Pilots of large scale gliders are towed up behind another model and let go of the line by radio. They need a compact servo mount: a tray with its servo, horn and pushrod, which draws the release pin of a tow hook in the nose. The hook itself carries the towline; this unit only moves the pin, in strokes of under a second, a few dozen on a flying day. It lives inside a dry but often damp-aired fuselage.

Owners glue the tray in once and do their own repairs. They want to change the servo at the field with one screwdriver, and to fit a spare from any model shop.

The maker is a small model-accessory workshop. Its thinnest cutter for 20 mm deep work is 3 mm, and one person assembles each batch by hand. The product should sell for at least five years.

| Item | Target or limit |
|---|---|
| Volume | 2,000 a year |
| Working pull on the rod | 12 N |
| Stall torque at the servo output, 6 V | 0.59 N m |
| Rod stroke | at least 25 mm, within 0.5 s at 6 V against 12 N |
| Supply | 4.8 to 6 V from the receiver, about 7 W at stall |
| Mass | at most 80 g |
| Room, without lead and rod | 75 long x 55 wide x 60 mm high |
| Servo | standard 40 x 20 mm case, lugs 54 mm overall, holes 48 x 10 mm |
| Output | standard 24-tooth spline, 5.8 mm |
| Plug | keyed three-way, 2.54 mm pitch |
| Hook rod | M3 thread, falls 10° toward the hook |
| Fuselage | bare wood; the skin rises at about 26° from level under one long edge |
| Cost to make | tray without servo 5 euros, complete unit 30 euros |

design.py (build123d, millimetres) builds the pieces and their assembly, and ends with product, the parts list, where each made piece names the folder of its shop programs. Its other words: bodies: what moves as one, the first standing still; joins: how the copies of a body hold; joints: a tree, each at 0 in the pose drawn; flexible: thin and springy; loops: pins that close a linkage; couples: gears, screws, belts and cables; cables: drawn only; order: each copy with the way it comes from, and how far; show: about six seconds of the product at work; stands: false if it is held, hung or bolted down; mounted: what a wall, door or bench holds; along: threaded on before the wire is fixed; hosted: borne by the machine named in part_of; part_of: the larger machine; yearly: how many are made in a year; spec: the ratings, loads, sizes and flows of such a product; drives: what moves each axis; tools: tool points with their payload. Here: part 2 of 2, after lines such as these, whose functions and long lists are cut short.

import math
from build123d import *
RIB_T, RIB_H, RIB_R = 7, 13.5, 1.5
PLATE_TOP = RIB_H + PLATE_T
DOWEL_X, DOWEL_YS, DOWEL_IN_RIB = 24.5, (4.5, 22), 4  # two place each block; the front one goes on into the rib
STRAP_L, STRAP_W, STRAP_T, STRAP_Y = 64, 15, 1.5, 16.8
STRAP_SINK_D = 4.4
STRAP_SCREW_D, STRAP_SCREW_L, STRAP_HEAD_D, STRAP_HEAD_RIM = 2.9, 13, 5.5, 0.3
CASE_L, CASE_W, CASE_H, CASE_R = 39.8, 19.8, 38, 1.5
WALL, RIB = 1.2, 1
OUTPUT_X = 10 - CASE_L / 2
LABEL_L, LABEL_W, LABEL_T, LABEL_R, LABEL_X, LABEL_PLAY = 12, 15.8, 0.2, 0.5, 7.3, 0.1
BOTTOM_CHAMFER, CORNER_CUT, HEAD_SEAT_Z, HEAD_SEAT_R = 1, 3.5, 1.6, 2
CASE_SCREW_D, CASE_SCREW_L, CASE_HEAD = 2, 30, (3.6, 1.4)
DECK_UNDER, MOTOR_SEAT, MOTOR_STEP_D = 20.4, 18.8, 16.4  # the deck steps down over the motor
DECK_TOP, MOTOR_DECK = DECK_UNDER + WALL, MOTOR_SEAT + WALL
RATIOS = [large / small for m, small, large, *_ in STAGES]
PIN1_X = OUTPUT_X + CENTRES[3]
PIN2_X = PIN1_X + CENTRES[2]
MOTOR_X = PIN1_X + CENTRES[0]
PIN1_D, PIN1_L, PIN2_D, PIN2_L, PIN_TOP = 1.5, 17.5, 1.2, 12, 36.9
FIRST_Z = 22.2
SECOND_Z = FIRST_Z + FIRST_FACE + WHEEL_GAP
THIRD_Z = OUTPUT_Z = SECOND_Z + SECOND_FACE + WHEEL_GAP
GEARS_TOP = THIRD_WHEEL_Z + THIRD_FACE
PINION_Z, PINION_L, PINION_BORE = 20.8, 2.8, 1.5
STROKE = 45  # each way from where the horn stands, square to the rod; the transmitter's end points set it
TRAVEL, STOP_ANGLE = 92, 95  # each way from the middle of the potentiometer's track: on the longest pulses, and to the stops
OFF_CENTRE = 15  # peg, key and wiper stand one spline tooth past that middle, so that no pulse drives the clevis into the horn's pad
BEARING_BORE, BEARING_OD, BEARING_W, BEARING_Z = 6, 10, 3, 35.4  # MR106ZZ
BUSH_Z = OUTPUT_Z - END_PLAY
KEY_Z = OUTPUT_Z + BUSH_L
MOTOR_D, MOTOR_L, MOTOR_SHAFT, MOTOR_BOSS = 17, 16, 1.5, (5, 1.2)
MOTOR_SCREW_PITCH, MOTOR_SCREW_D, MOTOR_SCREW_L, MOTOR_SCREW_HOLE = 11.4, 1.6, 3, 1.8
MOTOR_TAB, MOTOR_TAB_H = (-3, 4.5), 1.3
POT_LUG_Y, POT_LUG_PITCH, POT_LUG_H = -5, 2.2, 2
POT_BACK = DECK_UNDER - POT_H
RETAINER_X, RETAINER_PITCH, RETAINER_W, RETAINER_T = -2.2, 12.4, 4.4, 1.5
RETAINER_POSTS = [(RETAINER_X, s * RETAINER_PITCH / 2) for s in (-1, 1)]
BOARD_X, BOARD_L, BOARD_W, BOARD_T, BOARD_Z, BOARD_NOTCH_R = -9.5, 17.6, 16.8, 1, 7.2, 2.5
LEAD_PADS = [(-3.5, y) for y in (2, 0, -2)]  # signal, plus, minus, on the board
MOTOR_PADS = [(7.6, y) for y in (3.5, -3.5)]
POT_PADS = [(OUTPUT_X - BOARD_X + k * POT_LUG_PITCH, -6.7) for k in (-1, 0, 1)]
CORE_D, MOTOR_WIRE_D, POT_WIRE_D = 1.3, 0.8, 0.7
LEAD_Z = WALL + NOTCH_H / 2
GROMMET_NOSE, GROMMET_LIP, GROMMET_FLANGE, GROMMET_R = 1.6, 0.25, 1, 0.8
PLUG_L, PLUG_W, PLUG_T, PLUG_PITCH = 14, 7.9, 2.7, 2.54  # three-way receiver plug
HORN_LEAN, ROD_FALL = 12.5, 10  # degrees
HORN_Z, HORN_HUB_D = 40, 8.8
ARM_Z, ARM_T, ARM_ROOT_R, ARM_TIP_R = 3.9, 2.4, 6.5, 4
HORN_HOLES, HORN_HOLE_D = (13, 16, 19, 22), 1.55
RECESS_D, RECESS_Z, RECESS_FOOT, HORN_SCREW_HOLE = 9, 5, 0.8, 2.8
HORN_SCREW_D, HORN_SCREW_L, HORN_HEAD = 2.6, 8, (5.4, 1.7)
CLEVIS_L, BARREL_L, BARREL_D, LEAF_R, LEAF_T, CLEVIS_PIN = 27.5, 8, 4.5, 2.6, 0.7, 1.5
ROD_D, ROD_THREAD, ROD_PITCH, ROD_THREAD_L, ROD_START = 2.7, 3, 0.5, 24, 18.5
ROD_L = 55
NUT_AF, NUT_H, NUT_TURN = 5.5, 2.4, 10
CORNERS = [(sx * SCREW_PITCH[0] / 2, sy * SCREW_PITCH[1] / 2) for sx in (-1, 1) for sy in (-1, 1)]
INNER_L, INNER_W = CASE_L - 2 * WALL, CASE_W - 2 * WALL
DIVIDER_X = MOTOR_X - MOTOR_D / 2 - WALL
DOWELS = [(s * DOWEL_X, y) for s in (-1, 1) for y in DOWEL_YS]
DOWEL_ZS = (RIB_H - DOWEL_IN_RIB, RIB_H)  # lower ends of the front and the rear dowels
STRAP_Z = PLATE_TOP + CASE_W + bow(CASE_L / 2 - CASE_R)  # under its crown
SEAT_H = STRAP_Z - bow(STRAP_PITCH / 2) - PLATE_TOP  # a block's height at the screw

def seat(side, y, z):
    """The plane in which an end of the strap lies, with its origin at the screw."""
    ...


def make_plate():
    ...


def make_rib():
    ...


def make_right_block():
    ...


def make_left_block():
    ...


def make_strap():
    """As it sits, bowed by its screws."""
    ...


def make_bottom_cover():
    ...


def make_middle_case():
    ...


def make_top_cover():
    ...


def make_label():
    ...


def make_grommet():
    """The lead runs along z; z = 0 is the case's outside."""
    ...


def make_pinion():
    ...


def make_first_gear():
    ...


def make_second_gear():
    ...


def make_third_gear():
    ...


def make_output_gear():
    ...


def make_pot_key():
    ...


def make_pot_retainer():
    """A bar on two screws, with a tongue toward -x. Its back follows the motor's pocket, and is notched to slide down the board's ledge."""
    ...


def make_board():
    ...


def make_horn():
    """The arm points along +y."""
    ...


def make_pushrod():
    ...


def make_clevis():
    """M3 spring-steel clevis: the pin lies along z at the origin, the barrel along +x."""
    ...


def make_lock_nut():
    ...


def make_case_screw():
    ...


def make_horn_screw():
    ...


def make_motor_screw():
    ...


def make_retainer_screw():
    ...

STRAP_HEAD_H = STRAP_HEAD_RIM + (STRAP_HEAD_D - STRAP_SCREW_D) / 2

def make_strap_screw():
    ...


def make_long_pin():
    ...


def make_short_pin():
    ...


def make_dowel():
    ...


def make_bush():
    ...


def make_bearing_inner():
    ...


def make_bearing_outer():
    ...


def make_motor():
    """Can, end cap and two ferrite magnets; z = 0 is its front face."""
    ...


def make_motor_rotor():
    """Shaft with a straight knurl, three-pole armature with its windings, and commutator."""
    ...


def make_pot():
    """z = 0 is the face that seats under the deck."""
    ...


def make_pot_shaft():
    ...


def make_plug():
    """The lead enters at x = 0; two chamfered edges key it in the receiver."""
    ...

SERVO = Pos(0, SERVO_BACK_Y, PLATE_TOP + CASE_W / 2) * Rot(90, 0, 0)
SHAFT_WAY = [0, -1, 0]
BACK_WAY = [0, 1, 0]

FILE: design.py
def on_servo(x, y, z, turn=0):
    return SERVO * Pos(x, y, z) * Rot(0, 0, turn)


def spot(x, y, z):
    return list(on_servo(x, y, z).position)


def way(x, y, z):
    """A direction of the servo in the product's frame."""
    return [x, -z, y]


HORN = on_servo(OUTPUT_X, 0, HORN_Z, -HORN_LEAN)
CLEVIS = HORN * Pos(0, HORN_HOLES[-1], ARM_Z + ARM_T / 2) * Rot(0, 0, HORN_LEAN - ROD_FALL)
ROD_WAY = [math.cos(math.radians(ROD_FALL)), 0, -math.sin(math.radians(ROD_FALL))]
ROD_END = list((CLEVIS * Pos(ROD_START + ROD_L, 0, 0)).position)
STRAP_SEATS = [seat(s, STRAP_Y, PLATE_TOP + SEAT_H) for s in (-1, 1)]
STRAP_SCREW_RISE = STRAP_T + (STRAP_HEAD_D - STRAP_SINK_D) / 2 + STRAP_HEAD_RIM
PLUG = Pos(-88, 60, 0) * Rot(0, 0, 190)

if __name__ == "__main__":
    case_screw, motor_screw, strap_screw = make_case_screw(), make_motor_screw(), make_strap_screw()
    retainer_screw, dowel = make_retainer_screw(), make_dowel()
    assembly = Compound(children=[
        Pos(0, 0, RIB_H) * make_plate(),  # Plate-1
        Pos(0, RIB_T / 2, 0) * make_rib(),  # Rib-1
        Pos(0, 0, PLATE_TOP) * make_left_block(),  # Left block-1
        Pos(0, 0, PLATE_TOP) * make_right_block(),  # Right block-1
        *[Pos(s * DOWEL_X, y, z) * dowel for s in (-1, 1) for y, z in zip(DOWEL_YS, DOWEL_ZS)],  # Dowel
        Pos(0, STRAP_Y, STRAP_Z) * make_strap(),  # Strap-1
        *[plane.location * Pos(0, 0, STRAP_SCREW_RISE) * Rot(0, 0, 20) * strap_screw for plane in STRAP_SEATS],  # Strap screw
        SERVO * make_bottom_cover(),  # Bottom cover-1
        SERVO * make_middle_case(),  # Middle case-1
        SERVO * make_top_cover(),  # Top cover-1
        *[on_servo(x, y, HEAD_SEAT_Z) * Rot(180, 0, 0) * case_screw for x, y in CORNERS],  # Case screw
        on_servo(LABEL_X, 0, CASE_H - LABEL_T) * make_label(),  # Label-1
        on_servo(-CASE_L / 2, 0, LEAD_Z) * Rot(0, -90, 0) * make_grommet(),  # Grommet-1
        on_servo(MOTOR_X, 0, MOTOR_SEAT) * make_motor(),  # Motor-1
        on_servo(MOTOR_X, 0, MOTOR_SEAT) * make_motor_rotor(),  # Motor rotor-1
        *[on_servo(MOTOR_X, s * MOTOR_SCREW_PITCH / 2, MOTOR_DECK) * motor_screw for s in (-1, 1)],  # Motor screw
        on_servo(MOTOR_X, 0, PINION_Z, 180) * make_pinion(),  # Pinion-1
        on_servo(PIN1_X, 0, PIN_TOP - PIN1_L) * make_long_pin(),  # Long pin-1
        on_servo(PIN2_X, 0, PIN_TOP - PIN2_L) * make_short_pin(),  # Short pin-1
        on_servo(PIN1_X, 0, FIRST_Z) * make_first_gear(),  # First gear-1
        on_servo(PIN2_X, 0, SECOND_Z) * make_second_gear(),  # Second gear-1
        on_servo(PIN1_X, 0, THIRD_Z) * make_third_gear(),  # Third gear-1
        on_servo(OUTPUT_X, 0, OUTPUT_Z) * make_output_gear(),  # Output gear-1
        on_servo(OUTPUT_X, 0, BUSH_Z) * make_bush(),  # Bush-1
        on_servo(OUTPUT_X, 0, BEARING_Z) * make_bearing_inner(),  # Bearing inner ring-1
        on_servo(OUTPUT_X, 0, BEARING_Z) * make_bearing_outer(),  # Bearing outer ring-1
        on_servo(OUTPUT_X, 0, KEY_Z, OFF_CENTRE) * make_pot_key(),  # Potentiometer key-1
        on_servo(OUTPUT_X, 0, DECK_UNDER) * make_pot(),  # Potentiometer-1
        on_servo(OUTPUT_X, 0, DECK_UNDER, OFF_CENTRE) * make_pot_shaft(),  # Potentiometer shaft-1
        on_servo(RETAINER_X, 0, POT_BACK - RETAINER_T) * make_pot_retainer(),  # Retainer-1
        *[on_servo(x, y, POT_BACK - RETAINER_T) * Rot(180, 0, 0) * retainer_screw for x, y in RETAINER_POSTS],  # Retainer screw
        on_servo(BOARD_X, 0, BOARD_Z) * make_board(),  # Control board-1
        PLUG * make_plug(),  # Plug-1
        HORN * make_horn(),  # Horn-1
        HORN * Pos(0, 0, RECESS_Z) * Rot(0, 0, 55) * make_horn_screw(),  # Horn screw-1
        CLEVIS * make_clevis(),  # Clevis-1
        CLEVIS * Pos(CLEVIS_L, 0, 0) * Rot(0, 90, 0) * Rot(0, 0, NUT_TURN) * make_lock_nut(),  # Lock nut-1
        CLEVIS * Pos(ROD_START, 0, 0) * Rot(0, 90, 0) * make_pushrod(),  # Pushrod-1
    ])


def wire(d, finish, *points):
    return {"d": d, "finish": finish, "through": [["frame", list(at), list(heading)] for at, heading in points]}


def lead_core(k, finish):
    """One core of the flat lead, from its pad through the grommet to the plug; k = 1 lies on top."""
    (x, y), lift = LEAD_PADS[1 - k], k * CORE_D
    level = PLATE_TOP + CASE_W / 2 + lift
    return wire(CORE_D, finish,
                (spot(BOARD_X + x, y, BOARD_Z), way(0, 0, -1)),
                (spot(-INNER_L / 2 + GROMMET_FLANGE, lift, LEAD_Z), way(-1, 0, 0)),
                (spot(-CASE_L / 2 - GROMMET_NOSE, lift, LEAD_Z), way(-1, 0, 0)),
                ((-27.5, 39.2, level - 0.7), (-1, 0.9, -0.05)),
                ((-39.5, 50, level - 0.4), (-1, 0.85, 0)),
                ((-51.5, 58, level - 1.2), (-1, 0.5, -0.15)),
                ((-71, 62 - 0.9 * lift, 13 + 0.7 * lift), (-1, 0, -1.1)),
                ((PLUG * Pos(0, k * PLUG_PITCH, PLUG_T / 2)).position, (-1, -0.18, 0)))


def motor_wire(pad, finish):
    """With a loop behind the motor, so that the board can be lifted out."""
    x, y = pad
    side, level = math.copysign(1, y), (WALL + MOTOR_SEAT - MOTOR_L) / 2
    return wire(MOTOR_WIRE_D, finish,
                (spot(BOARD_X + x, y, BOARD_Z), way(0, 0, -1)),
                (spot(DIVIDER_X + 2 * WALL, y, level), way(1, -0.2 * side, 0)),
                (spot(MOTOR_X, 3.1 * side, level), way(1, 0, 0)),
                (spot(MOTOR_X + 4.8, 0.7 * side, level), way(1, 0, 0)),
                (spot(MOTOR_X + 7.2, 2.8 * side, level), way(-0.2, side, 0)),
                (spot(MOTOR_X + 1.5, 6.8 * side, level), way(-1, 0, 0)),
                (spot(MOTOR_X + MOTOR_TAB[0], MOTOR_TAB[1] * side, level), way(-1, -side, 0)))


def pot_wire(pad, finish):
    """With a loop between board and potentiometer, so that the board can be lifted out."""
    x, y, r = BOARD_X + pad[0], pad[1], 2.3
    low, high = BOARD_Z + BOARD_T + r, POT_BACK - POT_LUG_H - POT_WIRE_D
    return wire(POT_WIRE_D, finish,
                (spot(x, y, BOARD_Z + BOARD_T), way(0, 0, 1)),
                (spot(x, y + r, low), way(0, 1, 0)),
                (spot(x, r, low), way(0, 1, 0)),
                (spot(x - r, 2 * r, (low + high) / 2), way(-1, 0, 0.3)),
                (spot(x - 2 * r, r, high), way(0, -1, 0)),
                (spot(x, POT_LUG_Y, POT_BACK - POT_LUG_H), way(0.6, -1, 0.3)))


def cut_thread(d, pitch, start, length):
    return [{"male": True, "d": d, "pitch": -pitch, "from": [0, 0, -start], "to": [0, 0, -length]}]


def hinge(name, x, z):
    return {"name": name, "type": "hinge", "on": "frame", "moves": name, "at": spot(x, 0, z), "axis": SHAFT_WAY}


def put(*copies, coming, travel):
    return {"put": list(copies), "from": coming, "travel": travel}


MOTOR_NAME = "brushed DC motor 17 x 16, three poles, knurled shaft 1.5, 6 V, 13500 rpm, stall 3.7 mN m at 1.2 A"
POT_NAME = "servo potentiometer 13 mm, 5k linear, 220 deg, flatted shaft 3 mm"
BEARING_NAME = "ball bearing MR106ZZ 6 x 10 x 3"

product = {
    "name": "Servo mount for a towing hook",
    "yearly": 2000,
    "part_of": "model glider",
    "stands": False,
    "mounted": ["Plate-1", "Rib-1"],
    "pieces": {
        "Plate": {"folder": "plate", "material": "plywood", "finish": "plywood"},
        "Rib": {"folder": "rib", "material": "pine", "finish": "pine"},
        "Left block": {"folder": "left_block", "material": "PVC", "finish": "#f0d684 plastic"},
        "Right block": {"folder": "right_block", "material": "PVC", "finish": "#f0d684 plastic"},
        "Dowel": {"bought": "beech dowel 2 x 10", "material": "beech", "finish": "beech"},
        "Strap": {"folder": "strap", "material": "phenolic laminate", "finish": "#f0bc28 plastic", "flexible": True},
        "Strap screw": {"bought": "countersunk tapping screw ISO 7050 ST2.9 x 13, cross recess", "material": "steel", "finish": "zinc steel", "threads": cut_thread(STRAP_SCREW_D, 1.1, STRAP_HEAD_H, STRAP_SCREW_L)},
        # The case bears the gears' grease, the bush's oil and the motor's heat, and swells as the gears do
        "Bottom cover": {"folder": "bottom_cover", "material": "PA6-GF30", "finish": "#2a2a2d plastic"},
        "Middle case": {"folder": "middle_case", "material": "PA6-GF30", "finish": "#2a2a2d plastic"},
        "Top cover": {"folder": "top_cover", "material": "PA6-GF30", "finish": "#2a2a2d plastic"},
        "Case screw": {"bought": "pan head screw for plastics 2 x 30, cross recess", "material": "steel", "finish": "nickel", "threads": cut_thread(CASE_SCREW_D, 0.6, CASE_SCREW_L - 8, CASE_SCREW_L)},
        "Label": {"folder": "label", "material": "PET", "finish": "#c8c8cc plastic"},
        "Grommet": {"folder": "grommet", "material": "rubber NBR", "finish": "black rubber"},
        "Motor": {"bought": MOTOR_NAME, "material": "steel", "finish": "zinc steel", "grams": 13,
                  "threads": [{"male": False, "d": MOTOR_SCREW_D, "pitch": 0.35, "from": [0, s * MOTOR_SCREW_PITCH / 2, 0], "to": [0, s * MOTOR_SCREW_PITCH / 2, -2.5]} for s in (-1, 1)]},
        "Motor rotor": {"bought": MOTOR_NAME, "material": "steel", "finish": "copper", "grams": 5},
        "Motor screw": {"bought": "ISO7045 M1.6x3"},  # set with locking varnish
        "Pinion": {"folder": "pinion", "material": "brass C360", "finish": "brass"},
        "Long pin": {"bought": "hardened and ground dowel pin 1.5 x 17.5, 58 HRC", "material": "bearing steel, hardened", "finish": "steel", "grams": 0.24},
        "Short pin": {"bought": "hardened and ground dowel pin 1.2 x 12, 58 HRC", "material": "bearing steel, hardened", "finish": "steel", "grams": 0.11},
        "First gear": {"folder": "first_gear", "material": "acetal (POM)", "finish": "white plastic"},
        "Second gear": {"folder": "second_gear", "material": "PA6-GF30", "finish": "#b8b4a8 plastic"},
        "Third gear": {"folder": "third_gear", "material": "PA6-GF30", "finish": "#b8b4a8 plastic"},
        "Output gear": {"folder": "output_gear", "material": "PA6-GF30", "finish": "#b8b4a8 plastic"},
        "Bush": {"bought": "sintered bronze bush 5 x 8 x 2.5", "material": "sintered bronze, oil-soaked", "finish": "bronze", "grams": 0.5},
        "Bearing inner ring": {"bought": BEARING_NAME, "material": "steel", "finish": "steel", "grams": 0.25},
        "Bearing outer ring": {"bought": BEARING_NAME, "material": "steel", "finish": "steel", "grams": 0.5},
        "Potentiometer key": {"folder": "pot_key", "material": "PA6", "finish": "white plastic"},
        "Potentiometer": {"bought": POT_NAME, "material": "pbt", "finish": "#2f6b4a plastic", "grams": 1.6},
        "Potentiometer shaft": {"bought": POT_NAME, "material": "brass", "finish": "brass", "grams": 0.9},
        "Retainer": {"folder": "pot_retainer", "material": "PA6-GF30", "finish": "#2a2a2d plastic", "flexible": True},  # only its tongue bends, by the height of its pip
        "Retainer screw": {"bought": "TAPPING 2.2x6.5"},
        "Control board": {"folder": "board", "material": "FR4", "finish": "green plastic"},
        "Plug": {"bought": "servo plug, three-way 2.54 mm socket, keyed, 3 A", "material": "pbt", "finish": "black plastic", "grams": 0.5},
        "Horn": {"folder": "horn", "material": "PA6-GF30", "finish": "#222224 plastic"},
        "Horn screw": {"bought": "pan head screw for plastics 2.6 x 8, cross recess", "material": "steel", "finish": "zinc steel", "threads": cut_thread(HORN_SCREW_D, 0.9, 0, HORN_SCREW_L)},
        "Clevis": {"bought": "spring steel clevis M3 with snap-in pin", "material": "spring steel", "finish": "nickel", "grams": 1.7, "flexible": True,
                   "threads": [{"male": False, "d": ROD_THREAD, "pitch": ROD_PITCH, "from": [CLEVIS_L, 0, 0], "to": [CLEVIS_L - BARREL_L, 0, 0]}]},
        "Lock nut": {"bought": "ISO4032 M3"},
        "Pushrod": {"folder": "pushrod", "material": "mild steel S235", "finish": "zinc steel",
                    "threads": [{"male": True, "d": ROD_THREAD, "pitch": ROD_PITCH, "from": [0, 0, 0], "to": [0, 0, ROD_THREAD_L]}]},
    },
    "bodies": {
        "frame": ["Plate-1"],
        "output": ["Output gear-1", "Bearing inner ring-1", "Potentiometer key-1", "Potentiometer shaft-1", "Horn-1", "Horn screw-1"],
        "third gear": ["Third gear-1"],
        "second gear": ["Second gear-1"],
        "first gear": ["First gear-1"],
        "rotor": ["Motor rotor-1", "Pinion-1"],
        "rod": ["Clevis-1", "Lock nut-1", "Pushrod-1"],
    },
    "joins": [
        ["Rib-1", "Plate-1", "glue"],
        ["Left block-1", "Plate-1", "glue"],
        ["Right block-1", "Plate-1", "glue"],
        *[[f"Dowel-{k + 1}", "Plate-1", "glue"] for k in range(len(DOWELS))],
        ["Label-1", "Top cover-1", "glue"],
        ["Pinion-1", "Motor rotor-1", "press"],  # on the knurl
        ["Horn-1", "Output gear-1", "press"],  # on the spline
        # These fits only locate: blind seats, shoulders and the retainer keep the pieces in place
        ["Potentiometer-1", "Middle case-1", "press"],
        ["Long pin-1", "Middle case-1", "press"],
        ["Short pin-1", "Middle case-1", "press"],
        ["Bush-1", "Middle case-1", "press"],
        ["Bearing inner ring-1", "Output gear-1", "press"],
    ],
    "joints": [
        {**hinge("output", OUTPUT_X, BEARING_Z), "range": [-TRAVEL - OFF_CENTRE, TRAVEL - OFF_CENTRE]},
        hinge("third gear", PIN1_X, THIRD_Z),
        hinge("second gear", PIN2_X, GEARS_TOP),
        hinge("first gear", PIN1_X, FIRST_Z),
        hinge("rotor", MOTOR_X, MOTOR_SEAT),
        {"name": "clevis", "type": "hinge", "on": "output", "moves": "rod", "at": list(CLEVIS.position), "axis": SHAFT_WAY, "range": [-65, 240]},
    ],
    "loops": [{"between": ["frame", "rod"], "type": "slot", "hosted": True, "at": ROD_END, "axis": SHAFT_WAY, "along": ROD_WAY}],
    "couples": [
        {"follows": "third gear", "drive": "output", "ratio": -RATIOS[3], "between": ["Third gear-1", "Output gear-1"]},
        {"follows": "second gear", "drive": "third gear", "ratio": -RATIOS[2], "between": ["Second gear-1", "Third gear-1"]},
        {"follows": "first gear", "drive": "second gear", "ratio": -RATIOS[1], "between": ["First gear-1", "Second gear-1"]},
        {"follows": "rotor", "drive": "first gear", "ratio": -RATIOS[0], "between": ["Pinion-1", "First gear-1"]},
    ],
    "drives": [{"joint": "output", "by": ["Motor-1", "Motor rotor-1"], "rated": 0.3, "peak": 0.59, "speed": 332, "brake": False}],  # peak is stall at 6 V; rated is half of it, for strokes of seconds, since the hook and not the servo holds the towline
    "tools": [{"on": "Horn-1", "at": list(CLEVIS.position), "payload_kg": 1.2}],  # a working pull of 12 N along the rod, stated as a weight
    # Supply: 4.8 to 6 V from the receiver through the plug, red plus and black minus; 8 mA at rest, 0.18 A running, 1.2 A stalled.
    # Signal: pulses of 0.6 to 2.4 ms on the yellow core, to the board's servo controller; 1.2 to 2.1 ms for the working stroke.
    # Motor: two wires from the board's H-bridge of four 5 A MOSFETs, which is switched by diagonals and is all off at rest; 100 nF across them.
    # Potentiometer: three wires from the controller's regulator, to its position input.
    # There is no brake, fan or stop button; the receiver's switch cuts the supply.
    "cables": [
        lead_core(1, "#f0d010 plastic"),
        lead_core(0, "#b0241c plastic"),
        lead_core(-1, "black plastic"),
        *[motor_wire(pad, finish) for pad, finish in zip(MOTOR_PADS, ("orange plastic", "brown plastic"))],
        *[pot_wire(pad, finish) for pad, finish in zip(POT_PADS, ("red plastic", "yellow plastic", "green plastic"))],
    ],
    "order": [
        put("Plate-1", coming=[0, 0, 1], travel=10),
        put("Rib-1", coming=[0, 0, -1], travel=15),
        put(*[f"Dowel-{k + 1}" for k in range(len(DOWELS))], coming=[0, 0, 1], travel=12),
        put("Left block-1", "Right block-1", coming=[0, 0, 1], travel=20),
        {"group": "servo", "steps": [
            {"put": ["Middle case-1"]},
            {"group": "motor", "steps": [{"put": ["Motor-1", "Motor rotor-1"]}, put("Pinion-1", coming=SHAFT_WAY, travel=6)]},
            put("@motor", coming=BACK_WAY, travel=25),
            put("Motor screw-1", "Motor screw-2", coming=SHAFT_WAY, travel=12),
            put("Potentiometer-1", "Potentiometer shaft-1", coming=BACK_WAY, travel=32),
            put("Retainer-1", coming=BACK_WAY, travel=14),
            put("Retainer screw-1", "Retainer screw-2", coming=BACK_WAY, travel=18),
            put("Long pin-1", "Short pin-1", coming=SHAFT_WAY, travel=12),
            put("First gear-1", coming=SHAFT_WAY, travel=17),  # pins and teeth are greased
            put("Bush-1", coming=SHAFT_WAY, travel=8),
            put("Second gear-1", coming=SHAFT_WAY, travel=15),
            {"group": "output", "steps": [{"put": ["Output gear-1"]}, put("Potentiometer key-1", coming=BACK_WAY, travel=8)]},
            put("@output", coming=SHAFT_WAY, travel=12),
            put("Third gear-1", coming=SHAFT_WAY, travel=18),
            put("Bearing inner ring-1", "Bearing outer ring-1", coming=SHAFT_WAY, travel=10),
            put("Top cover-1", coming=SHAFT_WAY, travel=20),
            put("Control board-1", coming=BACK_WAY, travel=8),  # its wires are soldered first, the lead threaded through the grommet
            {"group": "bottom", "steps": [{"put": ["Bottom cover-1"]}, put("Grommet-1", coming=SHAFT_WAY, travel=8)]},
            put("@bottom", coming=BACK_WAY, travel=8),
            put(*[f"Case screw-{k + 1}" for k in range(len(CORNERS))], coming=BACK_WAY, travel=32),
            put("Label-1", coming=SHAFT_WAY, travel=8),
        ]},
        put("@servo", coming=[0, 0, 1], travel=25),
        put("Plug-1", coming=[0, 0, 1], travel=10),  # it comes crimped on the lead
        put("Strap-1", coming=[0, 0, 1], travel=10),
        # The screws bow the strap as a leaf spring until they seat it on the blocks
        *[put(f"Strap screw-{k + 1}", coming=list(plane.z_dir), travel=16) for k, plane in enumerate(STRAP_SEATS)],
        put("Horn-1", coming=SHAFT_WAY, travel=8),
        put("Horn screw-1", coming=SHAFT_WAY, travel=12),
        {"group": "linkage", "steps": [
            {"put": ["Pushrod-1"]},
            put("Lock nut-1", coming=[-v for v in ROD_WAY], travel=15),
            put("Clevis-1", coming=[-v for v in ROD_WAY], travel=12),
        ]},
        put("@linkage", coming=ROD_WAY, travel=12),  # with the clevis's leaves sprung apart
    ],
    "show": [
        {"move": {"output": -STROKE}, "seconds": 1.2},  # push: the hook closes on the towline's loop
        {"move": {"output": STROKE}, "seconds": 1.5},  # pull: release
        {"move": {"output": -STROKE}, "seconds": 2},
        {"move": {"output": 0}, "seconds": 1.2},
    ],
    "spec": {
        "grams": 68,
        "volts": 6,
        "watts": 7,
        "loads": [{"on": "Horn-1", "newtons": 27, "way": ROD_WAY, "at": list(CLEVIS.position)}, {"joint": "output", "newton_metres": 0.59}],  # at stall
    },
}
